Subject: wafer handling robot for loadlocks

We supply vacuum modules to builders of wafer deposition tools. We need a wafer handling robot that lifts, turns and reaches, for loadlocks taking wafers up to 200 mm. We expect to take 150 a year.

It hangs under the chamber floor from four M6 screws on 92 x 124 mm, with a 6 mm dowel 72 mm from the centre on the long axis. The sealing land is 120 mm across and lies 12 mm above the bolting face. The floor above it is 20 mm thick, with a 90 mm hole. Below the bolting face there is room for 680 mm in depth and 300 x 320 mm in plan. The robot may weigh 30 kg. The arm goes in from above and travels packed beside the rest.

Our blade is 70 mm wide and 2 mm thick at its root, with two 3 mm dowels 28 mm apart and four M3 screws on 40 x 56 mm. The rated load is 4 kg, centred 40 mm ahead of the blade's rear edge. That edge must run out on a straight line to 370 mm from the turning axis, at any heading. Drawn in and without its blade, the arm must turn inside a 480 mm circle. It may be 125 mm high.

We need 220 mm of lift in 3 s and a half turn in 3.5 s. Wafers must land within 0.5 mm of the taught spot. Fitters also run the robot on a bench, lying on its back, with the full load.

The chamber is pumped to 1 Pa, for 20 wafers an hour, day and night. Supply is 24 V DC, 230 W; amplifiers and safety relay sit in the tool's rack. If power fails, the load must stay at its height. At power-up the host must know the arm's heading and extension before anything moves.

You are a small machine shop, so please plan without casting or moulding tools, and for one fitter with hand tools.

The designer's answer:

**What the chamber and the bench ask**

Upright, gravity does not load the turn or reach drives; it tilts the arm. The blade's rear edge will sit 52 mm ahead of the wrist, so the 4 kg hang 92 mm ahead of it. With the wrist 360 mm out, that is 39 N x 0.452 m = 17.7 N m, or about 24 N m with an estimated 3 kg of arm.

The bench is harder on the motors. Lying down, the two drives have to lift the load between them. I estimate that the reach drive takes 23 N m at the worst pose, and I size both drives for that.

**Reaching 370 mm from inside a 480 mm circle**

A single slide would need a rail out to 370 - 52 = 318 mm, and only 240 mm may turn. So the arm folds. With two equal links the wrist reaches twice the link length at most, so a link must exceed 159 mm. The elbow's 30 mm end radius must stay inside 240 mm, so it must be under 210 mm. I choose 184 mm. The elbow's working range ends 24 degrees short of straight, which gives 368 x cos 12° = 360 mm.

Motors at the joints would put heat and moving wires in the vacuum. I use toothed belts instead. A 42-tooth shoulder pulley drives 21 teeth at the elbow, and 21 fixed teeth there drive 42 at the wrist. If the upper arm turns while the shoulder pulley is held, the hand keeps its heading and runs straight. The links are large where the large pulleys are and taper to the elbow.

At 28 N m the upper belt pulls 28 / 0.0334 = 840 N. Over 30 mm that is 28 N/mm, so it must be a high-torque belt. The forearm belt sees only 4 N m at the wrist, 13 N/mm over 9 mm. Both belts' ratings must be checked before release. An idler on each belt's back sets its tension, so the link length stays fixed.

**Three motions through one hole**

The turn and reach motions come up as two coaxial shafts, and the lift carries both. A bellows would seal the lift better, but it cannot turn, so rotary seals would still be needed. At 1 Pa I accept a column that slides and turns in two greased lip seals on a hard-chromed track. I give up some leak margin for this, and there is no pump-out port between the seals.

Air pushes the 50 mm column up with 0.101 x 1963 = 198 N. A lift screw beside it, at the guides 124 mm away, would tilt the carriage with 25 N m at every pump-down. So the screw stands on the column's axis and reaches up inside it. The sizes then follow from the inside out: a 12 mm ball screw with a 24 mm nut, a reach shaft with 25 mm bore and 32 mm outside, and a column with 40 mm bore and 50 mm outside. The shaft is opened to 25.6 mm where the nut enters. That leaves 2.2 mm of wall under the reach pulley, too thin for a key, so this pulley grips by a slit taper bush. The turn pulley has a key.

The lift motor gives 0.25 N m. Through a 2:1 belt and a 4 mm lead this makes 0.25 x 2 x 0.95 x 0.9 x 2π / 0.004 = 670 N. The moving parts and the load weigh about 180 N. A spring-applied brake of 2 N m on the screw holds 2 x 2π / 0.004 = 3.1 kN.

For turn and reach, a 40 mm gearhead alone gives 12 N m, half of what the bench asks. A 26:64 belt raises it to 12 x 2.46 x 0.95 = 28 N m at 63 degrees a second. Without brakes the arm could sink on the bench when power fails, so each of these motors has a spring-applied one. Its 0.07 N m hold 0.07 x 200 x 2.46 = 34 N m at the column, against the bench's 23 N m. Both encoders are absolute over many turns, so heading and extension are known at power-up. The lift finds its home by a sensor.

**Keeping the carriage straight**

The carriage runs on two 16 mm shafts, each screwed to a rail along its way; two open ball bushes run on each shaft. The 24 N m tilt puts 24 / (2 x 0.037) = 324 N on a bush rated at 774 N. It carries less towards its opening, but the column's upper bush shares the tilt. On the bench the arm also twists the carriage about the column, which puts 24 / (2 x 0.06) = 200 N on each bush. There 7 kg of arm and load, half a metre out, add about 34 N m of tilt, so the worst bush load is still to be worked out. Two bearings, 63 mm apart, hold the column in the carriage. Two gussets prop the end plate, which takes the screw's thrust 165 mm from the bed's back.

**Making and fitting**

At 150 a year without casting tools, the plates, carriage and links are milled from 6061, and round parts are turned. The bed is sawn from channel. Shelf, chain bracket and belt flanges are laser-cut sheet. The column and reach shaft are stainless tube, ground after turning; the reach shaft's nose is welded in before grinding. Motors, gearheads, belts, bearings, seals, ball screw, brakes, guides and connectors are bought.

All wiring stays in air. A cable chain of 45 mm bend radius feeds the carriage, and connectors sit on a shelf beside the bed. 24 V on two jacks there releases the lift's brake by hand, once the carriage is propped against running down; the turn and reach brakes open only on the host's signal.

The fitter builds the carriage with column, shaft and both motors, slides it onto the guides, and closes the frame with the end plate, brake and lift motor. The seal collar and then the column head go on from above. The arm is built and its belts are tightened on the bench. On the tool, two cone-point screws draw it down on the head, and one captive screw, reached through a plugged hole in its cover, draws the shoulder pulley onto the reach shaft. I lay the assembly out as it is packed, drive on its bed and arm beside it.

Changing the turn or reach belt means drawing back the end plate with its cup and brake. That is the price of a screw on the column's axis.

**Check against the brief**

- Load, 4 kg: met by calculation, 23 of 28 N m on the bench, if ramps and seal drag stay within the other 5 N m and the ball bushes prove able to bear their worst load there. There the reach shaft twists 2.6 mrad (23 N m over 540 mm), so the hand sags about 1.2 mm, and more as the belts stretch; upright it carries no such torque. Whether the 0.5 mm binds on the bench too, I have yet to ask. The drive must lie at the bench's edge, because its axis is 165 mm up and the elbow swings 214 mm. The arm's 24 N m would tip it over sideways there, as 28 kg on a bed 130 mm wide resist with only 275 N x 0.065 m = 18 N m. So the bed has four M6 threads in its back and is bolted to the bench, where the two far screws take 24 / 0.112 = 214 N between them. They may reach 10 mm into the bed, as the carriage passes above them.
- Reach: met, 360 + 52 = 412 mm, at any heading. A straight run to 370 mm, from the wrist over the column, turns the column by asin(318 / 368) = 60 degrees, so ±180 degrees would serve only 300 degrees of heading. No stop or wire holds the column, so the host's limit is ±210 degrees, which serves 420 - 60 = 360 degrees.
- Turning circle: met. The elbow sweeps 428 mm with the wrist over the column; fully drawn back, the hand's rear horns sweep about 430 mm.
- Arm height: met, 111 mm.
- Lift: met, 250 mm of travel; 220 mm takes 2.2 s at full speed, and the 0.8 s left for ramps ask only 2 N on 18 kg.
- Half turn: 2.9 s at full speed, which leaves 0.6 s for ramps. Met by calculation; seal drag is still to be measured.
- Room below the bolting face: met, 614 mm deep and about 265 x 290 mm in plan.
- Mass: about 24 kg by estimate, to be weighed.
- Supply: met while the lift runs apart from turn and reach, at most 24 V x 7 A = 168 W, and 2 W for the encoders, which need 5 V from the rack. Missed if all three motors run together: 24 V x 9.9 A = 238 W at rated currents, of which the turn and reach brakes draw 10 W, and for short times 24 V x 12.6 A = 302 W at the motors' current limits. The host must stagger such moves and supply the 5 V; this stays open until the buyer agrees to both.
- Landing within 0.5 mm: to be tested. The gearheads' 3 arcmin cost 0.16 mm sideways and 0.26 mm in extension when a move reverses, so the host should approach each station from one side. Pump-down also bends the frame; the hand's shift from this must be calculated before release.
- Vacuum of 1 Pa and seal life at 20 wafers an hour: to be tested. These are my main doubts. The buyer's pump speed, not yet known, sets the allowed leak; beyond it the collar needs a pump-out port. Belt, bush, bearing and screw life at 175,000 wafers a year must be worked out too.
- Load held without power: met upright, by the lift's brake. Met by calculation on the bench, where the turn and reach brakes hold 34 N m each against 23 N m. Arm position at power-up: met.
- Chamber and blade interfaces: met, with screws on 92 x 124 mm, dowel at 72 mm, land 120 mm across and 12 mm up; blade dowels 28 mm apart, M3 on 40 x 56 mm. With the lift down, the arm clears the floor by 9 mm.
- No casting or moulding tools: met. One fitter: to be tried on the first build.

design.py (build123d, millimetres) builds the pieces and their assembly, and ends with product, the parts list, where each made piece names the folder of its shop programs. Its other words: bodies: what moves as one, the first standing still; joins: how the copies of a body hold; joints: a tree, each at 0 in the pose drawn; stops: copies that meet at the end of a range; couples: gears, screws, belts and cables; cables: drawn only; order: each copy with the way it comes from, and how far; show: about six seconds of the product at work; slings: cloth or cord fast to two bodies; part_of: the larger machine; yearly: how many are made in a year; spec: the ratings, loads, sizes and flows of such a product; drives: what moves each axis; tools: tool points with their payload. Part 1 of 4:

FILE: design.py
"""Wafer handling loadlock robot: lift, turn and reach on one column, with a belt-coupled two-link arm.

In service the column stands upright under the chamber. Here the drive lies on its bed and the arm, which is
fitted from inside the chamber, lies beside it. Pieces of the drive are drawn upright: Z along the column with 0 at
the flange's air side, Y away from the bed, X across it.
"""
import math
from typing import NamedTuple

from build123d import *


# ---------------------------------------------------------------- standard sizes
PITCH = {3: 0.5, 4: 0.7, 5: 0.8, 6: 1.0}  # ISO metric coarse
CLEARANCE = {3: 3.4, 4: 4.5, 5: 5.5, 6: 6.6}  # ISO 273 medium
COUNTERBORE = {4: 8, 5: 10, 6: 11}
CAP_HEAD = {3: 5.5, 4: 7, 5: 8.5, 6: 10}  # ISO 4762
SUNK_HEAD = 2.24  # ISO 10642, times the thread
SLIP, PRESS, GRIP = 0.04, 0.04, 0.02  # on the diameter: a spigot, a pressed bush, and the seat of a dowel or bearing
DRILL_POINT = 0.3  # of a 118 degree drill, times its diameter
WASHER, LARGE_WASHER = {4: (4.3, 9, 0.8), 5: (5.3, 10, 1)}, (5.3, 15, 1)  # ISO 7089, ISO 7093
BELT_PITCH, BELT_LAND, BELT_BACK, BELT_TOOTH, BELT_ROOT = 5, 0.57, 1.1, 2.0, 3.05  # HTD 5M
LIGHT_BELT, AXIS_BELT, UPPER_BELT, BELT_PLAY = 9, 20, 30, 0.5  # widths, and the gap to a pulley's flange
# The pulleys have zero-backlash gaps, 3 wide: a belt's tooth of 3.05 bears on both flanks.
GROOVE_RADIUS, GROOVE_DEPTH = 1.5, 2.1  # the teeth's edges are broken as they are cut and drawn sharp
B6810, B6806, B6802, B6901, B6201, B7000 = (50, 65, 7), (30, 42, 7), (15, 24, 5), (12, 24, 6), (12, 32, 10), (10, 26, 8)  # bore, outside, width
CLIP_50 = (47, 2, 2.15, 6.9)  # DIN 471: groove, thickness, slot, lug
SNAP_60, SNAP_42 = (61.8, 1.5, 1.6, 2.3), (43.2, 1.5, 1.6, 2.3)  # SB 60 and SB 42 for bores: groove, thickness, slot, section
COLUMN_SEAL, SHAFT_SEAL = (50, 60, 7), (30, 37, 4)  # lip seals, in pairs, on hard-chromed tracks
BALL_BUSH, BUSH_OPENING = (16, 28, 37), 80  # LM16-OP
ON_FLAT = 90  # the angle of a shaft's flat, and of the set screw that bears on it
UP, DOWN = (0, 0, 1), (0, 0, -1)
LOW = (Align.CENTER, Align.CENTER, Align.MIN)
HIGH = (Align.CENTER, Align.CENTER, Align.MAX)


class Key(NamedTuple):
    """A square parallel key, DIN 6885 A, with the depths of its keyways."""
    width: float
    length: float
    in_shaft: float
    in_hub: float

    @property
    def proud(self):
        return self.width - self.in_shaft


SHORT_KEY, LONG_KEY, WIDE_KEY = Key(3, 10, 1.8, 1.4), Key(3, 25, 1.8, 1.4), Key(4, 10, 2.5, 1.8)  # two for 10 mm shafts, one for 12 mm
COLUMN_KEY = Key(6, 28, 3.5, 2.8)  # sized by the hollow column's wall; 35 N m press it with 25 MPa


# ---------------------------------------------------------------- features
def polar(radius, angle):
    return radius * math.cos(math.radians(angle)), radius * math.sin(math.radians(angle))


def circle_of(diameter, count, start=0):
    return [polar(diameter / 2, start + 360 * k / count) for k in range(count)]


def both_sides(*spots):
    return [(side * x, y) for x, y in spots for side in (-1, 1)]


def corners(x, y):
    return both_sides((x, -y), (x, y))


def level(spots, z):
    return [(x, y, z) for x, y in spots]


class Holes(NamedTuple):
    """Like holes: they start at the spots and run along the way."""
    name: str
    kind: str  # drill, ream or tap
    d: float
    spots: list
    way: tuple
    depth: float
    through: bool = False
    head: float = 0  # counterbore or countersink
    sink: float = 0  # depth of the counterbore
    fine: float = 0  # pitch of a fine thread

    @property
    def pitch(self):
        return self.fine or PITCH.get(self.d, 0)

    @property
    def pilot(self):
        return round({"tap": self.d - self.pitch, "ream": self.d - 0.1, "drill": self.d}[self.kind], 1)

    @property
    def pilot_depth(self):
        return self.depth + {"tap": 2 * self.pitch, "ream": 1, "drill": 0}[self.kind]

    def seats(self, lift=0):
        """Where a screw's head bears, or a pin's end lies, in each hole."""
        way = Vector(self.way)
        return [Plane(Vector(spot) + way * (self.sink - lift), z_dir=-way).location for spot in self.spots]


def tapped(name, thread, spots, way, depth, through=False, fine=0):
    return Holes(name, "tap", thread, spots, way, depth, through, fine=fine)


def reamed(name, d, spots, way, depth, through=False):
    return Holes(name, "ream", d, spots, way, depth, through)


def cleared(name, thread, spots, way, depth, sink=0):
    return Holes(name, "drill", CLEARANCE[thread], spots, way, depth, True, COUNTERBORE[thread] if sink else 0, sink)


def countersunk(name, thread, spots, way, depth):
    return Holes(name, "drill", CLEARANCE[thread], spots, way, depth, True, round(SUNK_HEAD * thread + 0.1, 1))


def radial(name, thread, radius, wall, z, angles):
    """Tapped holes for set screws, through the wall of a hub."""
    return [tapped(name, thread, [(*polar(radius, a), z)], (*polar(-1, a), 0), wall, True) for a in angles]


def cut_holes(*sets):
    """Cuts the holes into the part that is being built."""
    for holes in sets:
        r, top = holes.d / 2, 1 if holes.through else 0
        if holes.sink:
            section = [(holes.head / 2, top), (holes.head / 2, -holes.sink), (r, -holes.sink)]
        elif holes.head:
            section = [(holes.head / 2, top), (holes.head / 2, 0), (r, r - holes.head / 2)]
        else:
            section = [(r, top)]
        if holes.through:
            section += [(r, -holes.depth - 1), (0, -holes.depth - 1)]
        else:
            section += [(r, -holes.depth)] + [(holes.pilot / 2, -holes.depth), (holes.pilot / 2, -holes.pilot_depth)] * (holes.kind != "drill")
            section += [(0, -holes.pilot_depth - DRILL_POINT * holes.pilot)]
        tool = Solid.revolve(Face(Wire.make_polygon([(x, 0, z) for x, z in [(0, top), *section]])), 360, Axis.Z)
        add([tool.moved(seat) for seat in holes.seats(holes.sink)], mode=Mode.SUBTRACT)


class Turned(NamedTuple):
    """A turned shape: steps of (diameter, length) from z = 0, or cones of (diameter, length, end diameter),
    with grooves outside and recesses inside, of (z, width, root diameter)."""
    outside: list
    inside: list = []
    grooves: list = []
    edge: float = 0.5
    recesses: list = []

    @property
    def length(self):
        return sum(step[1] for step in self.outside)

    def contour(self, inner=False):
        """(radius, z) along the outside or the bore, with its edges chamfered."""
        steps, sign = (self.inside, -1) if inner else (self.outside, 1)
        other = (self.outside if inner else self.inside) or [(0, 0)]
        below, above = [other[0][0], *(step[::2][-1] for step in steps)], [*(step[0] for step in steps[1:]), other[-1][::2][-1]]
        points, z = [], 0
        for (d, length, *cone), *beside in zip(steps, below, above):
            first, last = (0 if cone else math.floor(20 * min(self.edge, 0.15 * sign * (d - near), 0.3 * length) + 1e-6) / 20 for near in beside)
            points += [(d / 2 - sign * first, z), (d / 2, z + first)] if first > 0 else [(d / 2, z)]
            z += length
            points += [(d / 2, z - last), (d / 2 - sign * last, z)] if last > 0 else [((cone or [d])[0] / 2, z)]
        return [point for point, before in zip(points, [None, *points]) if point != before]

    def section(self):
        bore = self.contour(True) if self.inside else [(0, 0), (0, self.length)]
        with BuildSketch(Plane.XZ) as half:
            Polygon(*self.contour(), *bore[::-1], align=None)
            for z, width, root in self.grooves:
                with Locations((root / 2, z)):
                    Rectangle(root, width, align=Align.MIN, mode=Mode.SUBTRACT)
            for z, width, root in self.recesses:
                with Locations((0, z)):
                    Rectangle(root / 2, width, align=Align.MIN, mode=Mode.SUBTRACT)
        return half.sketch


def outline(points, plane=Plane.XY):
    """A flat shape through (x, y) or (x, y, corner radius)."""
    with BuildSketch(plane) as shape:
        with BuildLine():
            Polyline(*[p[:2] for p in points], close=True)
        make_face()
        for x, y, *radius in points:
            if radius:
                fillet(shape.vertices().sort_by_distance((x, y, 0))[0], radius[0])
    return shape.sketch


def mirrored(half):
    """The points of one side (y > 0), and back along the other."""
    return [(x, -y, *r) for x, y, *r in half[::-1] if y] + half


def tapered(r1, r2, length):
    """Two round ends, at x = 0 and x = length, and their tangents."""
    lean = math.degrees(math.acos((r1 - r2) / length))
    (ax, ay), (bx, by) = polar(r1, lean), polar(r2, lean)
    with BuildSketch() as shape:
        with BuildLine():
            Line((ax, -ay), (length + bx, -by))
            ThreePointArc((length + bx, -by), (length + r2, 0), (length + bx, by))
            Line((length + bx, by), (ax, ay))
            ThreePointArc((ax, ay), (-r1, 0), (ax, -ay))
        make_face()
    return shape.sketch


def bore(d, z0, z1, spots=((0, 0),), lead=0):
    """Cuts round seats from z0 to z1, with a lead-in at z0."""
    way = math.copysign(1, z1 - z0)
    section = [(0, z0), (d / 2 + lead, z0)] + [(d / 2, z0 + way * lead)] * bool(lead) + [(d / 2, z1), (0, z1)]
    tool = Solid.revolve(Face(Wire.make_polygon([(x, 0, z) for x, z in section])), 360, Axis.Z)
    add([tool.moved(Pos(*spot)) for spot in spots], mode=Mode.SUBTRACT)


def pitch_radius(teeth):
    return teeth * BELT_PITCH / (2 * math.pi)


def over_teeth(teeth):
    return round(2 * (pitch_radius(teeth) - BELT_LAND), 2)


def groove_centre(teeth):
    return over_teeth(teeth) / 2 - GROOVE_DEPTH + GROOVE_RADIUS


def grooves(teeth, z):
    """The gaps between a pulley's teeth; the first lies on +x."""
    with BuildSketch(Plane.XY.offset(z)) as gaps:
        with PolarLocations(groove_centre(teeth) + 0.5, teeth):
            SlotCenterToCenter(1, 2 * GROOVE_RADIUS)
    return gaps.sketch


def belt_centres(belt, big, small):
    """The distance between two pulleys that a belt of so many teeth gives."""
    centres, step = belt * BELT_PITCH / 3, pitch_radius(big) - pitch_radius(small)
    for _ in range(20):
        lean = math.asin(step / centres)
        centres = ((belt - (big + small) / 2) * BELT_PITCH / 2 - step * lean) / math.cos(lean)
    return round(centres, 1)


def belt_path(big, small, centres, idler=None):
    """A belt's pitch line, counter-clockwise round the small pulley at x = centres, an idler on its back and the large pulley at the origin.
    For each wheel: its centre, its radius (negative for the idler), the angle at which the belt runs on, and the lengths on it and after it."""
    wheels = [((centres, 0), pitch_radius(small)), *[(idler, -B6201[1] / 2 - BELT_BACK)] * bool(idler), ((0, 0), pitch_radius(big))]
    runs = [(math.atan2(b[1] - a[1], b[0] - a[0]) - math.acos((ra - rb) / math.dist(a, b)), math.sqrt(math.dist(a, b) ** 2 - (ra - rb) ** 2))
            for (a, ra), (b, rb) in zip(wheels, wheels[1:] + wheels[:1])]
    return [(centre, r, on, (off - on) * r % (math.tau * abs(r)), run) for (centre, r), (on, _), (off, run) in zip(wheels, runs[-1:] + runs, runs)]


def idler_place(belt, big, small, centres, x):
    """Where an idler that slides across the link at x makes a belt of so many teeth taut."""
    y = 0
    for _ in range(40):
        y += sum(wrap + run for *_, wrap, run in belt_path(big, small, centres, (x, y))) - belt * BELT_PITCH
    return x, round(y, 1)


def belt_skew(big, small, centres, big_turn, small_turn):
    """How far the large pulley stands from that angle, with a whole number of teeth in the belt's straight strand."""
    (_, small_r, on, _, _), (_, big_r, _, _, run) = belt_path(big, small, centres)
    strand = big_r * (on - math.radians(big_turn)) + run + small_r * (math.radians(small_turn) - on)
    return math.degrees(math.remainder(strand, BELT_PITCH) / big_r)


def keyway(key, z):
    with BuildSketch(Plane.YZ) as slot:
        with Locations((0, z)):
            SlotOverall(key.length, key.width, rotation=90)
    return slot.sketch


def cut_keyway(key, d, z, angle=0):
    """A closed keyway in a shaft, at that angle from +x."""
    extrude(Rot(0, 0, angle) * Pos(d / 2, 0) * keyway(key, z), key.in_shaft, dir=(*polar(-1, angle), 0), mode=Mode.SUBTRACT)


def cut_hub_keyway(key, d, length):
    Box(d / 2 + key.in_hub, key.width, length, align=(Align.MIN, Align.CENTER, Align.MIN), mode=Mode.SUBTRACT)


def cut_flat(d, depth, z, length):
    """A flat for a set screw on the +y side of a shaft."""
    with Locations((0, d / 2 - depth, z)):
        Box(d, d, length, align=(Align.CENTER, Align.MIN, Align.CENTER), mode=Mode.SUBTRACT)


def turned_part(shape):
    with BuildPart() as part:
        revolve(shape.section(), Axis.Z)
    return part.part


# ---------------------------------------------------------------- frame
AXIS_HEIGHT = 165  # column axis over the bed's back
STROKE = 250
FRAME_WIDTH = 130
BED_LENGTH, BED_HEIGHT = 527, 45
BED_WALL = 10
BED_TOP = BED_HEIGHT - AXIS_HEIGHT
WALL_MIDDLE = (FRAME_WIDTH - BED_WALL) / 2
BED_NOTCH_Z, BED_NOTCH_LENGTH, BED_NOTCH_SIZE = -348, 24, 3
BED_SCREWS = both_sides((WALL_MIDDLE, BED_TOP - 10), (25, BED_WALL / 2 - AXIS_HEIGHT))
BED_DOWELS = both_sides((WALL_MIDDLE - 2, 8 - AXIS_HEIGHT))
GUIDE_X, GUIDE_Y = 30, -124
GUIDES = both_sides((GUIDE_X, GUIDE_Y))
GUIDE_D, GUIDE_SEAT_LOW, GUIDE_SEAT_HIGH = BALL_BUSH[0], 6, 12
GUIDE_Z = -BED_LENGTH - GUIDE_SEAT_LOW
# A rail carries each guide shaft along the carriage's way. It is faced to suit the shaft's end seats, and screwed tight once the end plate is on.
RAIL_Z, RAIL_LENGTH, RAIL_NECK, RAIL_FOOT, RAIL_SEAT = -430, 380, 8, (16, 6), (20, 0.5)
RAIL_FLOOR = BED_WALL - RAIL_SEAT[1] - AXIS_HEIGHT
RAIL_HEIGHT, RAIL_SLOT = GUIDE_Y - RAIL_FLOOR, RAIL_NECK + 2
RAIL_SCREW_PITCH, RAIL_SCREW_COUNT = 110, 4
RAIL_SCREWS_Z = [RAIL_Z + RAIL_LENGTH / 2 + RAIL_SCREW_PITCH * (k - (RAIL_SCREW_COUNT - 1) / 2) for k in range(RAIL_SCREW_COUNT)]
RAIL_HOLES = cleared("shaft screws", 5, [(0, -RAIL_HEIGHT, z - RAIL_Z) for z in RAIL_SCREWS_Z], (0, 1, 0), RAIL_HEIGHT - GUIDE_D / 2 + 1)
BED_RAIL_HOLES = cleared("rail screws", 5, [(x, -AXIS_HEIGHT, BED_LENGTH + z) for x, _ in GUIDES for z in RAIL_SCREWS_Z], (0, 1, 0), BED_WALL, 5.5)
# A gusset on each wall of the bed props the end plate against the ball screw's thrust. Its x runs along the bed from the plate, its y up from the wall.
GUSSET_SIDE, GUSSET_TIP, GUSSET_THICK = 75, 12, 12
GUSSET_X, GUSSET_ALONG, GUSSET_UP = (FRAME_WIDTH - GUSSET_THICK) / 2, (25, 60), (20, 62)  # its screws
GUSSET_EYE = Holes("leads' way", "drill", 12, [(14, sum(GUSSET_UP) / 2, GUSSET_THICK)], DOWN, GUSSET_THICK, True)
GUSSET_HOLES = [tapped("bed screws", 4, [(x, 0, GUSSET_THICK / 2) for x in GUSSET_ALONG], (0, 1, 0), 11),
                tapped("end plate screws", 4, [(0, y, GUSSET_THICK / 2) for y in GUSSET_UP], (1, 0, 0), 10)]
BED_GUSSET_HOLES = cleared("gusset screws", 4, [(x, y, z) for x, y in both_sides((GUSSET_X, -AXIS_HEIGHT)) for z in GUSSET_ALONG], (0, 1, 0), BED_HEIGHT, 4.5)
# Clips hold the lift sensors' leads outside the bed's far wall and across the end plate; the last three take both leads.
BED_CLIPS_Z, BED_CLIPS_Y, END_CLIPS = (-120, -240, -360, -482), BED_TOP - 18, [(25, -70), (-30, -44)]
BED_CLIP_HOLES = tapped("clip screws", 3, [(FRAME_WIDTH / 2, BED_CLIPS_Y, BED_LENGTH + z) for z in BED_CLIPS_Z], (-1, 0, 0), BED_WALL, True)
LIFT_SENSORS_Z, LIFT_SENSORS_X = (-416, -66), 62  # home and upper limit
SENSOR_SIZE, SENSOR_HOLE_AT, SENSOR_PEG, SENSOR_PEG_AT = (22, 8, 6), 11, (2.4, 2), 4.5  # a peg beside its screw keeps a sensor from swinging
FOOT_Z, FOOT_THICK = -395, 20
FOOT_SCREWS_Z = (5, 15)
BED_END_HOLES = [holes for z, way, size in ((0, UP, 5), (BED_LENGTH, DOWN, 4)) for holes in (
    tapped("end screws", size, level(BED_SCREWS, z), way, 15), reamed("end dowels", 5 - GRIP, level(BED_DOWELS, z), way, 10))]
BED_FOOT_HOLES = cleared("chain foot screws", 4, [(-WALL_MIDDLE, -AXIS_HEIGHT, BED_LENGTH + FOOT_Z + z) for z in FOOT_SCREWS_Z], (0, 1, 0), BED_HEIGHT, 4.5)
BED_SENSOR_HOLES = [tapped("sensor screws", 3, [(LIFT_SENSORS_X, BED_TOP, BED_LENGTH + z) for z in LIFT_SENSORS_Z], (0, -1, 0), 7),
                    Holes("sensor pegs", "drill", 2.5, [(LIFT_SENSORS_X - SENSOR_PEG_AT, BED_TOP, BED_LENGTH + z) for z in LIFT_SENSORS_Z], (0, -1, 0), 3)]
BED_EARTH_HOLE = tapped("earth bond", 5, [(-FRAME_WIDTH / 2, BED_TOP - 6, BED_LENGTH / 2)], (1, 0, 0), BED_WALL, True)  # takes the host's earth strap
# On the bench, screws from below hold the bed against the arm's weight
BED_BENCH_HOLES = tapped("bench screws", 6, [(x, y, z) for x, y in both_sides((47, -AXIS_HEIGHT)) for z in (40, 480)], (0, 1, 0), BED_WALL, True)

FLANGE_THICK, FLANGE_TOP, FLANGE_CORNER = 28, 69, 16
COLLAR_D, COLLAR_THICK, COLLAR_SPIGOT = 120, 12, 70
COLLAR_SCREWS = circle_of(83, 4)
FLANGE_COLLAR_HOLES = cleared("collar screws", 4, level(COLLAR_SCREWS, 0), UP, FLANGE_THICK, 5)
FLANGE_BED_HOLES = cleared("bed screws", 4, level(BED_SCREWS, FLANGE_THICK), DOWN, FLANGE_THICK, 4.5)
FLANGE_HOLES = [FLANGE_COLLAR_HOLES, FLANGE_BED_HOLES,
                cleared("chamber bolts", 6, level(corners(46, 62), 0), UP, FLANGE_THICK, 6.5),
                reamed("chamber dowel", 6, [(0, -72, 0)], UP, FLANGE_THICK, True),
                reamed("bed dowels", 5 + GRIP, level(BED_DOWELS, 0), UP, 8)]
BUSH_Z, BUSH_LENGTH = 4, 18
SEAL_Z = BUSH_Z + BUSH_LENGTH  # the hollow between the two seals is packed with vacuum grease
SEAL_BORE = SEAL_Z + 2 * COLUMN_SEAL[2]
SEAL_COLLAR = Turned([(COLLAR_SPIGOT - SLIP, FLANGE_THICK), (COLLAR_D, COLLAR_THICK)],
                     [(COLUMN_SEAL[1], SEAL_BORE), (COLUMN_SEAL[0] + 1, FLANGE_THICK + COLLAR_THICK - SEAL_BORE)],
                     edge=1, recesses=[(BUSH_Z - SNAP_60[2], SNAP_60[2], SNAP_60[0])])
CHAMBER_RING, CHAMBER_GROOVE_D, CHAMBER_GROOVE_WIDTH, CHAMBER_GROOVE_DEPTH = (100, 3.5), 101, 4.5, 2.7  # O-ring to the chamber floor, stretched into its groove
COLLAR_HOLES = tapped("collar screws", 4, level(COLLAR_SCREWS, FLANGE_THICK), UP, 8.2)
COLUMN_BUSH = Turned([(COLUMN_SEAL[1] + 2 * PRESS, BUSH_LENGTH)], [(COLUMN_SEAL[0] + 0.25, BUSH_LENGTH)], edge=0.8)  # its bore closes by 0.1 when pressed in
GUIDE_SHAFT = Turned([(GUIDE_D, GUIDE_SEAT_LOW + BED_LENGTH + GUIDE_SEAT_HIGH - 0.5)], edge=1)
GUIDE_HOLE = tapped("end screw", 6, [(0, 0, 0)], UP, 16)
GUIDE_RAIL_HOLES = tapped("rail screws", 5, [(0, -GUIDE_D / 2, z - GUIDE_Z) for z in RAIL_SCREWS_Z], (0, 1, 0), 9)

END_THICK, END_CROWN, END_SLOPE = 12, 43, 60
END_Z = -BED_LENGTH - END_THICK
SLOPE_OUT, SLOPE_ALONG = Vector(*polar(1, 90 + END_SLOPE), 0), Vector(*polar(1, END_SLOPE), 0)
SHELF_SCREWS = (-42, -8)  # along the slope, from where it meets the crown
CUP_D, CUP_BORE, CUP_DEPTH, CUP_FLOOR, CUP_SPIGOT = 78, 70, 37, 10, 36
CUP_WINDOW = (160, 272)  # where the belt leaves
CUP_SCREWS, BRAKE_SCREWS = circle_of(50, 3, 30), circle_of(66, 3, 90)
MOTOR_PLATE_SCREWS = [(-50, -92), (-27, -68), (-27, -106)]
END_BED_HOLES = cleared("bed screws", 5, level(BED_SCREWS, 0), UP, END_THICK)
END_GUIDE_HOLES = cleared("guide shaft screws", 6, level(GUIDES, 0), UP, END_THICK)
END_HOLES = [END_BED_HOLES, END_GUIDE_HOLES,
             tapped("cup and brake screws", 4, level(CUP_SCREWS + BRAKE_SCREWS, END_THICK), DOWN, END_THICK, True),
             tapped("motor plate screws", 5, level(MOTOR_PLATE_SCREWS, END_THICK), DOWN, END_THICK, True),
             reamed("bed dowels", 5 + GRIP, level(BED_DOWELS, END_THICK), DOWN, END_THICK, True)]
END_GUSSET_HOLES = cleared("gusset screws", 4, level(both_sides(*[(GUSSET_X, BED_TOP + y) for y in GUSSET_UP]), 0), UP, END_THICK, 4.5)
END_CLIP_HOLES = tapped("clip screws", 3, level(END_CLIPS, END_THICK), DOWN, 7)
END_SHELF_HOLES = tapped("shelf screws", 4, [tuple(SLOPE_OUT * END_CROWN + SLOPE_ALONG * s + Vector(0, 0, END_THICK / 2)) for s in SHELF_SCREWS], tuple(-SLOPE_OUT), 9)
SHIM = (19, B7000[1] - 0.1, 0.5)  # DIN 988, picked so that the brake's back clamps the bearings' outer rings
CUP_SEAT = 2 * B7000[2] + SHIM[2]
BEARING_CUP = Turned([(CUP_D, CUP_DEPTH + CUP_FLOOR), (CUP_SPIGOT - SLIP, END_THICK)],
                     [(CUP_BORE, CUP_DEPTH), (B7000[1] - 4, CUP_FLOOR + END_THICK - CUP_SEAT), (B7000[1], CUP_SEAT)])
CUP_Z = -BED_LENGTH - BEARING_CUP.length
CUP_HOLES = cleared("cup screws", 4, level(CUP_SCREWS, CUP_DEPTH), UP, CUP_FLOOR)
CUP_SIGHT_HOLE = Holes("sight hole", "drill", 9, [(*polar(CUP_D / 2, 95), 22)], (*polar(-1, 95), 0), 5, True)


def rail_seats():
    with BuildSketch(Plane.XZ.offset(-RAIL_FLOOR)) as seats:
        with Locations(*both_sides((GUIDE_X, BED_LENGTH + RAIL_Z + RAIL_LENGTH / 2))):
            SlotCenterToCenter(RAIL_LENGTH, RAIL_SEAT[0], rotation=90)
    return seats.sketch


def make_bed():
    with BuildPart() as bed:
        with BuildSketch():
            with Locations((0, -AXIS_HEIGHT)):
                Rectangle(FRAME_WIDTH, BED_HEIGHT, align=(Align.CENTER, Align.MIN))
            with Locations((0, BED_WALL - AXIS_HEIGHT)):
                Rectangle(FRAME_WIDTH - 2 * BED_WALL, BED_HEIGHT, align=(Align.CENTER, Align.MIN), mode=Mode.SUBTRACT)
        extrude(amount=BED_LENGTH)
        with BuildSketch(Plane.XZ.offset(AXIS_HEIGHT)):  # notch for a cable strap
            with Locations((-FRAME_WIDTH / 2, BED_LENGTH + BED_NOTCH_Z)):
                RectangleRounded(4 * BED_NOTCH_SIZE, BED_NOTCH_LENGTH, BED_NOTCH_SIZE + 1)
        extrude(amount=-BED_NOTCH_SIZE, mode=Mode.SUBTRACT)
        extrude(rail_seats(), RAIL_SEAT[1], dir=(0, 1, 0), mode=Mode.SUBTRACT)
        cut_holes(*BED_END_HOLES, BED_FOOT_HOLES, *BED_SENSOR_HOLES, BED_EARTH_HOLE, BED_RAIL_HOLES, BED_GUSSET_HOLES, BED_CLIP_HOLES, BED_KEY_HOLE, BED_BENCH_HOLES)
    return bed.part


def make_shaft_rail():
    """The shaft's axis is its z."""
    with BuildPart() as rail:
        with BuildSketch():
            Rectangle(RAIL_NECK, RAIL_HEIGHT, align=(Align.CENTER, Align.MAX))
            with Locations((0, -RAIL_HEIGHT)):
                Rectangle(*RAIL_FOOT, align=(Align.CENTER, Align.MIN))
            Circle(GUIDE_D / 2, mode=Mode.SUBTRACT)
        extrude(amount=RAIL_LENGTH)
        cut_holes(RAIL_HOLES)
    return rail.part


def make_end_gusset():
    with BuildPart() as gusset:
        extrude(outline([(0, 0), (GUSSET_SIDE, 0), (GUSSET_SIDE, GUSSET_TIP, 5), (GUSSET_TIP, GUSSET_SIDE, 5), (0, GUSSET_SIDE)]), GUSSET_THICK, dir=UP)
        cut_holes(GUSSET_EYE)
        chamfer(gusset.edges().filter_by(GeomType.CIRCLE).filter_by(lambda edge: edge.is_closed), 1)
        cut_holes(*GUSSET_HOLES)
    return gusset.part


def make_flange():
    side = FRAME_WIDTH / 2
    with BuildPart() as flange:
        with BuildSketch() as plate:
            Polygon((-side, -AXIS_HEIGHT), (side, -AXIS_HEIGHT), (side, FLANGE_TOP), (-side, FLANGE_TOP), align=None)
            chamfer(plate.vertices().group_by(Axis.Y)[-1], FLANGE_CORNER)
            fillet(plate.vertices().filter_by_position(Axis.Y, 0, FLANGE_TOP), 5)
        extrude(amount=FLANGE_THICK)
        bore(COLLAR_SPIGOT, 0, FLANGE_THICK, lead=1)
        bore(GUIDE_D + SLIP, 0, GUIDE_SEAT_HIGH, GUIDES, lead=0.5)
        cut_holes(*FLANGE_HOLES)
    return flange.part


def make_seal_collar():
    with BuildPart() as collar:
        revolve(SEAL_COLLAR.section(), Axis.Z)
        with BuildSketch(Plane.XY.offset(SEAL_COLLAR.length)):
            Circle(CHAMBER_GROOVE_D / 2 + CHAMBER_GROOVE_WIDTH)
            Circle(CHAMBER_GROOVE_D / 2, mode=Mode.SUBTRACT)
        extrude(amount=-CHAMBER_GROOVE_DEPTH, mode=Mode.SUBTRACT)
        cut_holes(COLLAR_HOLES)
    return collar.part


def make_column_bush():
    return turned_part(COLUMN_BUSH)


def make_end_plate():
    side = FRAME_WIDTH / 2
    x, y, _ = SLOPE_OUT * END_CROWN
    shoulder = y - (side + x) * math.tan(math.radians(END_SLOPE))
    with BuildPart() as plate:
        with BuildSketch():
            with BuildLine():
                Polyline((x, y), (-side, shoulder), (-side, -AXIS_HEIGHT), (side, -AXIS_HEIGHT), (side, shoulder), (-x, y))
                ThreePointArc((-x, y), (0, END_CROWN), (x, y))
            make_face()
        extrude(amount=END_THICK)
        bore(CUP_SPIGOT, END_THICK, 0, lead=0.5)
        bore(GUIDE_D + SLIP, END_THICK, END_THICK - GUIDE_SEAT_LOW, GUIDES, lead=0.5)
        cut_holes(*END_HOLES, END_GUSSET_HOLES, END_CLIP_HOLES, END_SHELF_HOLES)
    return plate.part


def cup_window():
    first, last = CUP_WINDOW
    return outline([(0, 0), polar(CUP_D, first), polar(CUP_D, (first + last) / 2), polar(CUP_D, last)])


def make_bearing_cup():
    with BuildPart() as cup:
        revolve(BEARING_CUP.section(), Axis.Z)
        extrude(cup_window(), CUP_DEPTH, dir=UP, mode=Mode.SUBTRACT)
        cut_holes(CUP_HOLES, CUP_SIGHT_HOLE)
    return cup.part


# ---------------------------------------------------------------- lift drive
MOTOR_TEETH, SCREW_TEETH, LIFT_BELT_TEETH, LIFT_MOTOR_ANGLE = 18, 36, 80, 216
LIFT_CENTRES = belt_centres(LIFT_BELT_TEETH, SCREW_TEETH, MOTOR_TEETH)
LIFT_MOTOR_AT = polar(LIFT_CENTRES, LIFT_MOTOR_ANGLE)
LIFT_MOTOR_D, LIFT_MOTOR_LENGTH, LIFT_ENCODER_LENGTH, LIFT_MOTOR_PILOT, LIFT_MOTOR_SHAFT = 54, 108, 20, 25, 35
LIFT_MOTOR_SCREWS = circle_of(40, 4, 45)
MOTOR_SHAFT_D, MOTOR_SHAFT_FLAT = 8, 1
PULLEY_HUB, PULLEY_RIM, PULLEY_FACE = 8, 1, 11  # stock motor pulley
PULLEY_MIDDLE = PULLEY_HUB + PULLEY_RIM + PULLEY_FACE / 2
LIFT_BELT_Z = -560.5
MOTOR_PLATE_THICK, MOTOR_PLATE_X, MOTOR_PLATE_Y, MOTOR_PLATE_CORNER = 10, (-141, -15), (-118, -43), 5
TENSION_TRAVEL = 5  # length of the slots that tighten a belt
MOTOR_PLATE_HOLES = cleared("motor screws", 4, [(LIFT_MOTOR_AT[0] + x, LIFT_MOTOR_AT[1] + y, 0) for x, y in LIFT_MOTOR_SCREWS], UP, MOTOR_PLATE_THICK)
SCREW_D, SCREW_LEAD, SCREW_THREAD, SCREW_JOURNAL, SCREW_NUT_THREAD = 12, 4, 330, 53, 10
BRAKE_D, BRAKE_LENGTH, BRAKE_KEY_Z = 76, 25, 10  # key
SCREW_PULLEY = Turned([(over_teeth(SCREW_TEETH), 12), (20, 9.5), (15, 2)], [(B7000[0] + SLIP / 2, 23.5)])
SCREW_PULLEY_Z = -BED_LENGTH - 2 * B7000[2] - SCREW_PULLEY.length
SCREW_KEY_Z = SCREW_PULLEY_Z + 14
NUT_D, NUT_LENGTH, NUT_FLANGE, NUT_FLANGE_THICK, NUT_FLATS = 24, 40, 40, 10, 30
NUT_SCREWS = circle_of(32, 4, 45)
NUT_SEAT = NUT_D + 0.5  # the nut finds its place on the screw before it is clamped


def make_motor_plate():
    (x0, x1), (y0, y1) = MOTOR_PLATE_X, MOTOR_PLATE_Y
    with BuildPart() as plate:
        with BuildSketch() as shape:
            Polygon((x0, y0), (x1, y0), (x1, y1), (x0, y1), align=None)
            chamfer(shape.vertices(), MOTOR_PLATE_CORNER)
            with Locations(*MOTOR_PLATE_SCREWS):
                SlotCenterToCenter(TENSION_TRAVEL, CLEARANCE[5], mode=Mode.SUBTRACT)
        extrude(amount=MOTOR_PLATE_THICK)
        bore(LIFT_MOTOR_PILOT + SLIP, MOTOR_PLATE_THICK, 0, [LIFT_MOTOR_AT], lead=0.5)
        cut_holes(MOTOR_PLATE_HOLES)
    return plate.part


def make_screw_pulley():
    with BuildPart() as pulley:
        revolve(SCREW_PULLEY.section(), Axis.Z)
        extrude(grooves(SCREW_TEETH, 0), SCREW_PULLEY.outside[0][1], mode=Mode.SUBTRACT)
        cut_hub_keyway(SHORT_KEY, B7000[0], SCREW_PULLEY.length)
    return pulley.part


# ---------------------------------------------------------------- carriage
CARRIAGE_Z, CARRIAGE_LENGTH, BARREL_START, BARREL_D = -422, 110, 30, 86
CARRIAGE_TOP = CARRIAGE_Z + CARRIAGE_LENGTH
SLIDE_WIDTH, SLIDE_Y, WEB_WIDTH, CARRIAGE_FILLET = 100, (-143, -105), 56, 11
LUG_X, LUG_Y = -66, (-3.5, 10.5)
BARREL_SHOULDER, BARREL_THROAT = 4, 60
# Under the turn pulley's hub the barrel runs on as a saddle, with the lug on one side and an ear on the other. The carriage plate is screwed to it beside the column.
EAR_X, SADDLE_Y, SADDLE_SCREWS = 56, (-49, LUG_Y[1]), both_sides((48, sum(LUG_Y) / 2), (20, -41))
SLEEVE_SEAT, GUIDE_CLEAR = 10, 20
# Each shaft runs in two open bushes. Set screws keep them, and the stop sleeve over them, open towards the rail, and take up their play.
BUSH_FLOOR = CARRIAGE_LENGTH - SLEEVE_SEAT - 2 * BALL_BUSH[2]
BUSH_SET_Z = (BUSH_FLOOR + BALL_BUSH[2] / 2, BUSH_FLOOR + 1.5 * BALL_BUSH[2], CARRIAGE_LENGTH - SLEEVE_SEAT / 2)
SLIDE_WALL = SLIDE_WIDTH / 2 - GUIDE_X - BALL_BUSH[1] / 2
CARRIAGE_SET_HOLES = [tapped("bush screws", 4, [(side * SLIDE_WIDTH / 2, GUIDE_Y, z) for z in BUSH_SET_Z], (-side, 0, 0), SLIDE_WALL, True) for side in (-1, 1)]
DRIVE_TEETH, AXIS_TEETH, TURN_BELT_TEETH, REACH_BELT_TEETH = 26, 64, 78, 81
REACH_MOTOR_ANGLE = 75
TURN_CENTRES = belt_centres(TURN_BELT_TEETH, AXIS_TEETH, DRIVE_TEETH)
REACH_CENTRES = belt_centres(REACH_BELT_TEETH, AXIS_TEETH, DRIVE_TEETH)
TURN_MOTOR_AT, REACH_MOTOR_AT = (0, -TURN_CENTRES), polar(REACH_CENTRES, REACH_MOTOR_ANGLE)
MOTOR_ROOM = 46
CAP_SCREWS = circle_of(76, 4, 45)
PLATE_SCREWS, PLATE_DOWELS = both_sides((43, -112), (11, -135)) + SADDLE_SCREWS, both_sides((11, -114))
BRACKET_SCREWS_X, BRACKET_SCREWS_Z = -59, (-378, -358)
CARRIAGE_HOLES = [tapped("cap screws", 4, level(CAP_SCREWS, CARRIAGE_LENGTH), DOWN, 9),
                  tapped("plate screws", 5, level(PLATE_SCREWS, 0), UP, 12), reamed("plate dowels", 5 - GRIP, level(PLATE_DOWELS, 0), UP, 10)]
CARRIAGE_LUG_HOLES = tapped("chain bracket screws", 4, [(BRACKET_SCREWS_X, LUG_Y[1], z - CARRIAGE_Z) for z in BRACKET_SCREWS_Z], (0, -1, 0), 9)
CAP_SPIGOT, CAP_THICK = 6, 5
CAP_GAP = 0.2  # under the cap's rim, so that its spigot clamps the outer rings whatever their width
CAP_Z = CARRIAGE_TOP - CAP_SPIGOT + CAP_GAP
LOWER_BEARING_Z, UPPER_BEARING_Z = CARRIAGE_Z + BARREL_START + BARREL_SHOULDER, CAP_Z - B6810[2]
BEARING_GAP = UPPER_BEARING_Z - LOWER_BEARING_Z - B6810[2]
BEARING_SPACER = Turned([(B6810[1] - 0.1, BEARING_GAP)], [(BARREL_THROAT, BEARING_GAP)])
BEARING_CAP = Turned([(B6810[1] - SLIP, CAP_SPIGOT), (BARREL_D, CAP_THICK)], [(BARREL_THROAT, CAP_SPIGOT), (B6810[0] + 1, CAP_THICK)], edge=0.8)
CAP_HOLES = countersunk("cap screws", 4, level(CAP_SCREWS, BEARING_CAP.length), DOWN, CAP_THICK)
SLEEVE_LENGTH = -CARRIAGE_TOP - STROKE
STOP_SLEEVE = Turned([(BALL_BUSH[1] - SLIP, SLEEVE_SEAT), (22, SLEEVE_LENGTH)], [(GUIDE_D + 1, SLEEVE_SEAT + SLEEVE_LENGTH)])

PLATE_THICK, PLATE_BORE, PLATE_LEDGE = 12, 70, 68
PLATE_Z = CARRIAGE_Z - PLATE_THICK
PLATE_OUTLINE = [(-50, SLIDE_Y[0], 3), (50, SLIDE_Y[0], 3), (50, -60, 20), (70, -10, 20), (66, 98, 8), (19, 111, 20), (-17, 111, 3), (-17, PLATE_LEDGE, 3.5),
                 (-44, PLATE_LEDGE, 3), (-67, 24, 20), (-63, -40, 20), (-50, -70, 20)]
GEARMOTOR_D, GEARBOX_LENGTH, GEARMOTOR_CAN, GEARMOTOR_BRAKE, GEARMOTOR_ENCODER = 40, 58, 46, 24, 11
GEARMOTOR_LENGTH = GEARBOX_LENGTH + GEARMOTOR_CAN + GEARMOTOR_BRAKE + GEARMOTOR_ENCODER
GEARMOTOR_PILOT, GEARMOTOR_SHAFT, GEARMOTOR_KEY_Z, GEARMOTOR_SCREWS = (26, 2), (10, 35), -17, circle_of(34, 4, 45)  # 40 mm planetary gearhead
TURN_BELT_Z, REACH_BELT_Z, AXIS_FACE = -445.5, -467.5, AXIS_BELT + 2 * BELT_PLAY
# Only the drive pulley has flanges, and the lower one comes off, so that a belt slides straight onto both pulleys.
DRIVE_RIM, DRIVE_COLLAR, DRIVE_FLANGE_THICK, DRIVE_FLANGE_SCREWS = (45, 1.5), (17.5, 1), 2.5, circle_of(24, 3, 60)
DRIVE_PULLEY = Turned([(over_teeth(DRIVE_TEETH), AXIS_FACE), DRIVE_RIM, DRIVE_COLLAR, (B6802[0] + GRIP / 2, B6802[2])],
                      [(GEARMOTOR_SHAFT[0] + SLIP / 2, AXIS_FACE + DRIVE_RIM[1] + DRIVE_COLLAR[1] + B6802[2])], edge=0.3)
DRIVE_SET_HOLES = radial("set screw", 4, over_teeth(DRIVE_TEETH) / 2, (over_teeth(DRIVE_TEETH) - GEARMOTOR_SHAFT[0]) / 2, AXIS_FACE / 2, [0])
DRIVE_FLANGE_HOLES = tapped("flange screws", 3, level(DRIVE_FLANGE_SCREWS, 0), UP, 7)
MOUNT_SIZE, MOUNT_RECESS, MOUNT_TRAVEL = (76, 46), GEARMOTOR_D + 1, 4
MOUNT_WEB = B6802[2] + 0.5 + GEARMOTOR_PILOT[1]  # it holds a bearing that shares the belt's pull with the gearhead
MOUNT_OVER_BELT = AXIS_FACE / 2 + DRIVE_RIM[1] + DRIVE_COLLAR[1]
TURN_MOUNT_SIZE, TURN_MOUNT_SPOTS, REACH_MOUNT_SPOTS = (84, 48), corners(36, 12), corners(33, 12)
MOUNT_HOLES = cleared("motor screws", 4, level(GEARMOTOR_SCREWS, 0), UP, MOUNT_WEB, 2.5)
TURN_MOUNT_AT = Pos(*TURN_MOTOR_AT, TURN_BELT_Z + MOUNT_OVER_BELT)
REACH_MOUNT_AT = Pos(*REACH_MOTOR_AT, REACH_BELT_Z + MOUNT_OVER_BELT) * Rot(0, 0, REACH_MOTOR_ANGLE - 90)
TURN_MOUNT_CUP, TURN_MOUNT_FLANGE = CARRIAGE_Z - TURN_MOUNT_AT.position.Z, 8  # the cup reaches through the plate
TURN_MOUNT_HOLES = tapped("plate screws", 4, level(TURN_MOUNT_SPOTS, TURN_MOUNT_CUP), UP, TURN_MOUNT_FLANGE, True)
TURN_MOUNT_SCREWS = [(TURN_MOTOR_AT[0] + x, TURN_MOTOR_AT[1] + y) for x, y in TURN_MOUNT_SPOTS]
TURN_MOUNT_ROOM = MOUNT_SIZE[1] + MOUNT_TRAVEL + 2
REACH_MOUNT_THICK = PLATE_Z - REACH_MOUNT_AT.position.Z
# A screw from the plate's edge pulls the turn belt tight
TURN_PULL_HOLE = tapped("pull screw", 4, [(0, -MOUNT_SIZE[1] / 2, MOUNT_WEB / 2)], (0, 1, 0), 7.6)
PLATE_PULL_HOLE = cleared("pull screw", 4, [(0, SLIDE_Y[0], TURN_MOUNT_AT.position.Z + MOUNT_WEB / 2 - PLATE_Z)], (0, 1, 0), -SLIDE_Y[0] - TURN_CENTRES - TURN_MOUNT_ROOM / 2)
# With the lift right down, the screw and its key pass through the bed's back
BED_KEY_HOLE = Holes("pull screw's way", "drill", 12, [(0, -AXIS_HEIGHT, BED_LENGTH + TURN_MOUNT_AT.position.Z + MOUNT_WEB / 2)], (0, 1, 0), BED_WALL, True)
# A jack screw stands out of the reach mount. It pushes the belt tight against a pin of the plate, which lies in a slot
TENSION_PIN_AT, TENSION_PIN_D, TENSION_SLOT_DEPTH, TENSION_SCREW_LENGTH = (-25.5, -1.5), 5, 10.5, 35
TENSION_HOLE = tapped("jack screw", 5, [(TENSION_PIN_AT[0], MOUNT_SIZE[1] / 2, REACH_MOUNT_THICK - 6)], (0, -1, 0), MOUNT_SIZE[1] / 2 - 2, True)
# On the mount's side a screw takes an earth strap; the thread beside it is spare.
MOUNT_EARTH_HOLE = tapped("earth screw", 4, [(-MOUNT_SIZE[0] / 2, 0, 7)], (1, 0, 0), 7)
MOUNT_SPARE_HOLE = tapped("spare thread", 3, [(-MOUNT_SIZE[0] / 2, 0, 16)], (1, 0, 0), 6)
# The ball nut's plate is centred on the column by two posts, whose spigots lie in reamed holes of both plates
NUT_POSTS, NUT_POST_LENGTH, NUT_POST_SPIGOT, NUT_PLATE_THICK, NUT_PLATE_D, NUT_PLATE_ARM = circle_of(120, 2, 160), 45, 8, 7, 58, 18
NUT_POST = Turned([(NUT_POST_SPIGOT - GRIP / 2, NUT_PLATE_THICK - 0.5), (12, NUT_POST_LENGTH), (NUT_POST_SPIGOT - GRIP / 2, PLATE_THICK - 0.5)], edge=0.4)
NUT_POST_HOLES = [tapped("end screw", 5, [(0, 0, z)], way, 16) for z, way in ((0, UP), (NUT_POST.length, DOWN))]
NUT_PLATE_Z = PLATE_Z - NUT_POST_LENGTH - NUT_PLATE_THICK
TURN_HUB_D, TURN_SENSOR_ANGLE, SENSOR_GAP = 62, 30, 4  # the gap is to the hub; the head of an M3 screw is the flag, 1 from the sensor
TURN_SENSOR_SCREW, TURN_SENSOR_PEG = (polar(TURN_HUB_D / 2 + SENSOR_GAP + SENSOR_HOLE_AT - back, TURN_SENSOR_ANGLE) for back in (0, SENSOR_PEG_AT))
REACH_SENSOR_AT, REACH_SENSOR_SIZE = polar(41, 50), (8, 16)  # it looks at a hole in the reach pulley's face
SOCKET_X, SOCKET_SIZE, SOCKET_Z, PLUG_LENGTH, SOCKET_EAR = -36, (18, 22, 47), -467, 52, 12


def on_reach_mount(spots):
    return [tuple((REACH_MOUNT_AT * Pos(*spot)).position)[:2] for spot in spots]


PLATE_SCREW_HOLES = cleared("carriage screws", 5, level(PLATE_SCREWS, 0), UP, PLATE_THICK, 5.5)
PLATE_PIN_HOLE = reamed("tension pin", TENSION_PIN_D - GRIP, level(on_reach_mount([TENSION_PIN_AT]), 0), UP, PLATE_THICK, True)
PLATE_UPPER_HOLES = [reamed("carriage dowels", 5 + GRIP, level(PLATE_DOWELS, 0), UP, PLATE_THICK, True),
                     reamed("nut posts", NUT_POST_SPIGOT + GRIP / 2, level(NUT_POSTS, 0), UP, PLATE_THICK, True)]
PLATE_LOWER_HOLES = [PLATE_SCREW_HOLES, PLATE_PIN_HOLE, tapped("reach mount screws", 4, level(on_reach_mount(REACH_MOUNT_SPOTS), 0), UP, PLATE_THICK, True)]
PLATE_SENSOR_HOLES = [tapped("sensor screw", 3, [(*TURN_SENSOR_SCREW, PLATE_THICK)], DOWN, 7), Holes("sensor peg", "drill", 2.5, [(*TURN_SENSOR_PEG, PLATE_THICK)], DOWN, 3)]
PLATE_SOCKET_HOLE = tapped("socket screw", 3, [(SOCKET_X + SOCKET_EAR, PLATE_LEDGE, PLATE_THICK / 2)], (0, -1, 0), 7)
NUT_PLATE_HOLES = [reamed("nut posts", NUT_POST_SPIGOT + GRIP / 2, level(NUT_POSTS, 0), UP, NUT_PLATE_THICK, True),
                   tapped("ball nut screws", 4, level(NUT_SCREWS, 0), UP, NUT_PLATE_THICK, True)]
NUT_PLATE_SENSOR_HOLE = tapped("sensor", REACH_SENSOR_SIZE[0], [(*REACH_SENSOR_AT, 0)], UP, NUT_PLATE_THICK, True, fine=1)


def slide_face():
    return outline([(-SLIDE_WIDTH / 2, SLIDE_Y[0], 3), (SLIDE_WIDTH / 2, SLIDE_Y[0], 3), (SLIDE_WIDTH / 2, SLIDE_Y[1]), (-SLIDE_WIDTH / 2, SLIDE_Y[1])])


def carriage_face():
    """Slide, web and barrel, with the chain's lug and the ear."""
    with BuildSketch() as body:
        add(slide_face())
        Circle(BARREL_D / 2)
        Rectangle(WEB_WIDTH, -SLIDE_Y[1], align=(Align.CENTER, Align.MAX))
        Polygon((LUG_X, LUG_Y[0]), (EAR_X, LUG_Y[0]), (EAR_X, LUG_Y[1]), (LUG_X, LUG_Y[1]), align=None)
        fillet(body.vertices().filter_by_position(Axis.X, -BARREL_D / 2, BARREL_D / 2).filter_by_position(Axis.Y, SLIDE_Y[1], LUG_Y[1] + 1), CARRIAGE_FILLET)
    return body.sketch


def saddle_face():
    with BuildSketch() as saddle:
        add(carriage_face())
        with Locations((0, SADDLE_Y[0])):
            Rectangle(2 * FRAME_WIDTH, SADDLE_Y[1] - SADDLE_Y[0], align=(Align.CENTER, Align.MIN), mode=Mode.INTERSECT)
        Circle(PLATE_BORE / 2, mode=Mode.SUBTRACT)
    return saddle.sketch


def cut_rail_slot(length, spots=((0, 0),)):
    """Opens a guide shaft's passage towards the bed."""
    with Locations(*spots):
        Box(RAIL_SLOT, RAIL_HEIGHT, length, align=(Align.CENTER, Align.MAX, Align.MIN), mode=Mode.SUBTRACT)


def make_carriage():
    with BuildPart() as carriage:
        extrude(Pos(0, 0, BARREL_START) * carriage_face(), CARRIAGE_LENGTH - BARREL_START, dir=UP)
        extrude(slide_face(), BARREL_START, dir=UP)
        extrude(saddle_face(), BARREL_START, dir=UP)
        bore(B6810[1], CARRIAGE_LENGTH, BARREL_START + BARREL_SHOULDER, lead=0.5)
        bore(BARREL_THROAT, CARRIAGE_LENGTH, 0)
        bore(MOTOR_ROOM, CARRIAGE_LENGTH, 0, [TURN_MOTOR_AT])
        bore(BALL_BUSH[1], CARRIAGE_LENGTH, BUSH_FLOOR, GUIDES, lead=0.5)
        bore(GUIDE_CLEAR, CARRIAGE_LENGTH, 0, GUIDES)
        cut_rail_slot(CARRIAGE_LENGTH, GUIDES)
        cut_holes(*CARRIAGE_HOLES, CARRIAGE_LUG_HOLES, *CARRIAGE_SET_HOLES)
    return carriage.part


def make_bearing_spacer():
    return turned_part(BEARING_SPACER)


def make_bearing_cap():
    with BuildPart() as cap:
        revolve(BEARING_CAP.section(), Axis.Z)
        cut_holes(CAP_HOLES)
    return cap.part


def make_stop_sleeve():
    with BuildPart() as sleeve:
        revolve(STOP_SLEEVE.section(), Axis.Z)
        cut_rail_slot(STOP_SLEEVE.length)
    return sleeve.part

def mount_slots(spots):
    with BuildSketch() as slots:
        with Locations(*spots):
            SlotCenterToCenter(MOUNT_TRAVEL, CLEARANCE[4], rotation=90)
    return slots.sketch


def make_carriage_plate():
    with BuildPart() as plate:
        extrude(outline(PLATE_OUTLINE), PLATE_THICK, dir=UP)
        bore(PLATE_BORE, 0, PLATE_THICK)
        bore(TURN_MOUNT_ROOM, 0, PLATE_THICK, [TURN_MOTOR_AT])
        with BuildSketch():
            with Locations(REACH_MOTOR_AT):
                SlotCenterToCenter(MOUNT_TRAVEL, MOUNT_RECESS, rotation=REACH_MOTOR_ANGLE)
        extrude(amount=PLATE_THICK, mode=Mode.SUBTRACT)
        bore(GUIDE_CLEAR - 2, 0, PLATE_THICK, GUIDES)
        cut_rail_slot(PLATE_THICK, GUIDES)
        extrude(mount_slots(TURN_MOUNT_SCREWS), PLATE_THICK, mode=Mode.SUBTRACT)
        cut_holes(*PLATE_UPPER_HOLES, *PLATE_LOWER_HOLES, *PLATE_SENSOR_HOLES, PLATE_SOCKET_HOLE, PLATE_PULL_HOLE)
    return plate.part


def cut_motor_seat(top):
    bore(MOUNT_RECESS, top, MOUNT_WEB, lead=0.5)
    bore(GEARMOTOR_PILOT[0] + SLIP, MOUNT_WEB, B6802[2])
    bore(B6802[1], 0, MOUNT_WEB, lead=0.3)
    cut_holes(MOUNT_HOLES)


def make_turn_mount():
    with BuildPart() as mount:
        with BuildSketch(Plane.XY.offset(TURN_MOUNT_CUP)):
            RectangleRounded(*TURN_MOUNT_SIZE, 4)
        extrude(amount=TURN_MOUNT_FLANGE)
        Cylinder(MOUNT_SIZE[1] / 2, TURN_MOUNT_CUP, align=LOW)
        cut_motor_seat(TURN_MOUNT_CUP + TURN_MOUNT_FLANGE)
        cut_holes(TURN_MOUNT_HOLES, TURN_PULL_HOLE)
    return mount.part


def tension_slot():
    with BuildSketch() as slot:
        with Locations(TENSION_PIN_AT):
            SlotCenterToCenter(MOUNT_TRAVEL, TENSION_PIN_D + 0.5, rotation=90)
    return slot.sketch


def make_reach_mount():
    with BuildPart() as mount:
        with BuildSketch():
            RectangleRounded(*MOUNT_SIZE, 4)
        extrude(amount=REACH_MOUNT_THICK)
        extrude(mount_slots(REACH_MOUNT_SPOTS), REACH_MOUNT_THICK, mode=Mode.SUBTRACT)
        extrude(Pos(0, 0, REACH_MOUNT_THICK) * tension_slot(), TENSION_SLOT_DEPTH, dir=DOWN, mode=Mode.SUBTRACT)
        cut_motor_seat(REACH_MOUNT_THICK)
        cut_holes(TENSION_HOLE, MOUNT_EARTH_HOLE, MOUNT_SPARE_HOLE)
    return mount.part


def make_drive_pulley():
    with BuildPart() as pulley:
        revolve(DRIVE_PULLEY.section(), Axis.Z)
        extrude(grooves(DRIVE_TEETH, 0), AXIS_FACE, mode=Mode.SUBTRACT)
        cut_hub_keyway(LONG_KEY, GEARMOTOR_SHAFT[0], DRIVE_PULLEY.length)
        cut_holes(*DRIVE_SET_HOLES, DRIVE_FLANGE_HOLES)
    return pulley.part


def drive_flange_face():
    with BuildSketch() as face:
        Circle(DRIVE_RIM[0] / 2)
        Circle(GEARMOTOR_SHAFT[0] / 2 + 0.15, mode=Mode.SUBTRACT)
        with Locations(*DRIVE_FLANGE_SCREWS):
            Circle(CLEARANCE[3] / 2, mode=Mode.SUBTRACT)
    return face.sketch


def make_drive_flange():
    with BuildPart() as flange:
        extrude(drive_flange_face(), DRIVE_FLANGE_THICK)
    return flange.part


def make_nut_post():
    with BuildPart() as post:
        revolve(NUT_POST.section(), Axis.Z)
        cut_holes(*NUT_POST_HOLES)
    return post.part


def make_nut_plate():
    with BuildPart() as plate:
        with BuildSketch() as shape:
            Circle(NUT_PLATE_D / 2)
            for spot in (*NUT_POSTS, REACH_SENSOR_AT):
                with Locations(Pos(*spot) * Rot(0, 0, math.degrees(math.atan2(spot[1], spot[0])))):
                    Circle(NUT_PLATE_ARM / 2)
                    Rectangle(math.hypot(*spot), NUT_PLATE_ARM, align=(Align.MAX, Align.CENTER))
            roots = [v for v in shape.vertices() if abs(math.hypot(v.X, v.Y) - NUT_PLATE_D / 2) < 0.01 and abs(v.Y) > 0.01]
            fillet(roots, 5.5)
        extrude(amount=NUT_PLATE_THICK)
        bore(NUT_SEAT, 0, NUT_PLATE_THICK, lead=0.5)
        cut_holes(*NUT_PLATE_HOLES, NUT_PLATE_SENSOR_HOLE)
    return plate.part


# ---------------------------------------------------------------- column and reach shaft
COLUMN_D, COLUMN_BORE, COLUMN_Z, COLUMN_TOP, COLUMN_COLLAR = 50, 40, -452, 61, (54, 4)  # bore, ends and collar
COLUMN_LENGTH = COLUMN_TOP - COLUMN_Z
COLLAR_AT = UPPER_BEARING_Z + B6810[2] - COLUMN_Z
HEAD_Z, HEAD_D, DISC_D, DISC_THICK, ARM_SEAT_Z, SPIGOT_D, SPIGOT_LENGTH = 41, 62, 82, 4, 69, 44, 17
# The lip seals pass clear over the column's neck and its flat, and open on a polished cone of 20 degrees; a second cone leads the head's O-ring on.
NECK_D, NECK_CONE, NECK_TIP = 46, 5.5, (2, 44.5)
TURN_CLIP_Z, TURN_KEY_Z, TURN_SET_ANGLES, FLAT_DEPTH, FLAT_LENGTH = -445, -410, (0, 60), 1, 8  # the key lies in line with the flat, under the first set screw
# The reach shaft runs in a bearing at the column's foot, which holds it both ways, and at its top in the shoulder's bearings, half a metre away.
# There it clears a bush by 0.15 all round, which keeps it near enough to the middle for the drive pins while the arm is off.
SHAFT_BEARING_Z, SHAFT_JOURNAL = COLUMN_Z + 3.5, B6806[0] + GRIP / 2
SHAFT_BEARING_TOP = SHAFT_BEARING_Z + B6806[2]
SHAFT_BUSH_SEAT = (42, 7)
SHAFT_BUSH_Z = COLUMN_TOP - SHAFT_BUSH_SEAT[1]
SHAFT_BUSH = Turned([(SHAFT_BUSH_SEAT[0] + 2 * PRESS, SHAFT_BUSH_SEAT[1])], [(B6806[0] + 0.4, SHAFT_BUSH_SEAT[1])])  # its bore closes by 0.1 when pressed in
COLUMN = Turned([(COLUMN_D, COLLAR_AT), COLUMN_COLLAR, (COLUMN_D, HEAD_Z - NECK_CONE - COLUMN_Z - COLLAR_AT - COLUMN_COLLAR[1]), (COLUMN_D, NECK_CONE, NECK_D),
                 (NECK_D, COLUMN_TOP - HEAD_Z - NECK_TIP[0]), (NECK_D, *NECK_TIP)],
                [(B6806[1] - GRIP, SHAFT_BEARING_TOP - COLUMN_Z), (COLUMN_BORE, SHAFT_BUSH_Z - SHAFT_BEARING_TOP), SHAFT_BUSH_SEAT],
                [(TURN_CLIP_Z - CLIP_50[2] - COLUMN_Z, CLIP_50[2], CLIP_50[0])], 0.8, [(SHAFT_BEARING_Z - SNAP_42[2] - COLUMN_Z, SNAP_42[2], SNAP_42[0])])
# The lower end of the head is a slit clamp, which holds 90 N m; a set screw on the neck's flat clocks it.
CLAMP_LENGTH, CLAMP_SLIT, CROSS_SLIT, CLAMP_SCREW_X, CLAMP_SEAT, CLAMP_POCKET = 11.5, 2.5, 1, 26.8, 8.5, 9
HEAD_SET_Z = HEAD_Z + CLAMP_LENGTH / 2
HEAD_RING, HEAD_RING_Z, HEAD_GROOVE = (NECK_D, 2), 55.5, (2.65, 49.1)  # O-ring in the head, clear of the slits
SHAFT_SEAL_Z = COLUMN_TOP + 1  # the hollow between the two seals is packed with vacuum grease
SHAFT_SEAL_TOP = SHAFT_SEAL_Z + 2 * SHAFT_SEAL[2]
HEAD_BORES = [(NECK_D + SLIP / 2, COLUMN_TOP - HEAD_Z), (SHAFT_SEAL[1], SHAFT_SEAL_TOP - COLUMN_TOP)]
# The cone points of the arm's screws bear on the upper flank of a V-groove and draw the arm down on the disc. The lower flank is a ramp for the arm's socket.
ARM_SET_Z, ARM_SET_ANGLES, ARM_DOWEL, VEE_ROOT, VEE_RAMP, VEE_FLANK = 6, (90, 150), (-27, 0), 40, 5, 2
SPIGOT = SPIGOT_D - SLIP
COLUMN_HEAD = Turned([(HEAD_D, ARM_SEAT_Z - DISC_THICK - HEAD_Z), (DISC_D, DISC_THICK), (SPIGOT, ARM_SET_Z - VEE_RAMP), (SPIGOT, VEE_RAMP, VEE_ROOT),
                      (VEE_ROOT, VEE_FLANK, SPIGOT), (SPIGOT, SPIGOT_LENGTH - ARM_SET_Z - VEE_FLANK)],
                     [*HEAD_BORES, (SHAFT_SEAL[0] + 1, ARM_SEAT_Z + SPIGOT_LENGTH - SHAFT_SEAL_TOP)],
                     edge=0.8, recesses=[(HEAD_RING_Z - HEAD_Z, *HEAD_GROOVE)])
HEAD_SET_HOLE, = radial("set screw", 5, HEAD_D / 2, (HEAD_D - NECK_D) / 2, CLAMP_LENGTH / 2, [ON_FLAT])
CLAMP_CLEAR_HOLE = cleared("clamp screw", 5, [(CLAMP_SCREW_X, CLAMP_SEAT, CLAMP_LENGTH / 2)], (0, -1, 0), CLAMP_SEAT - 1)
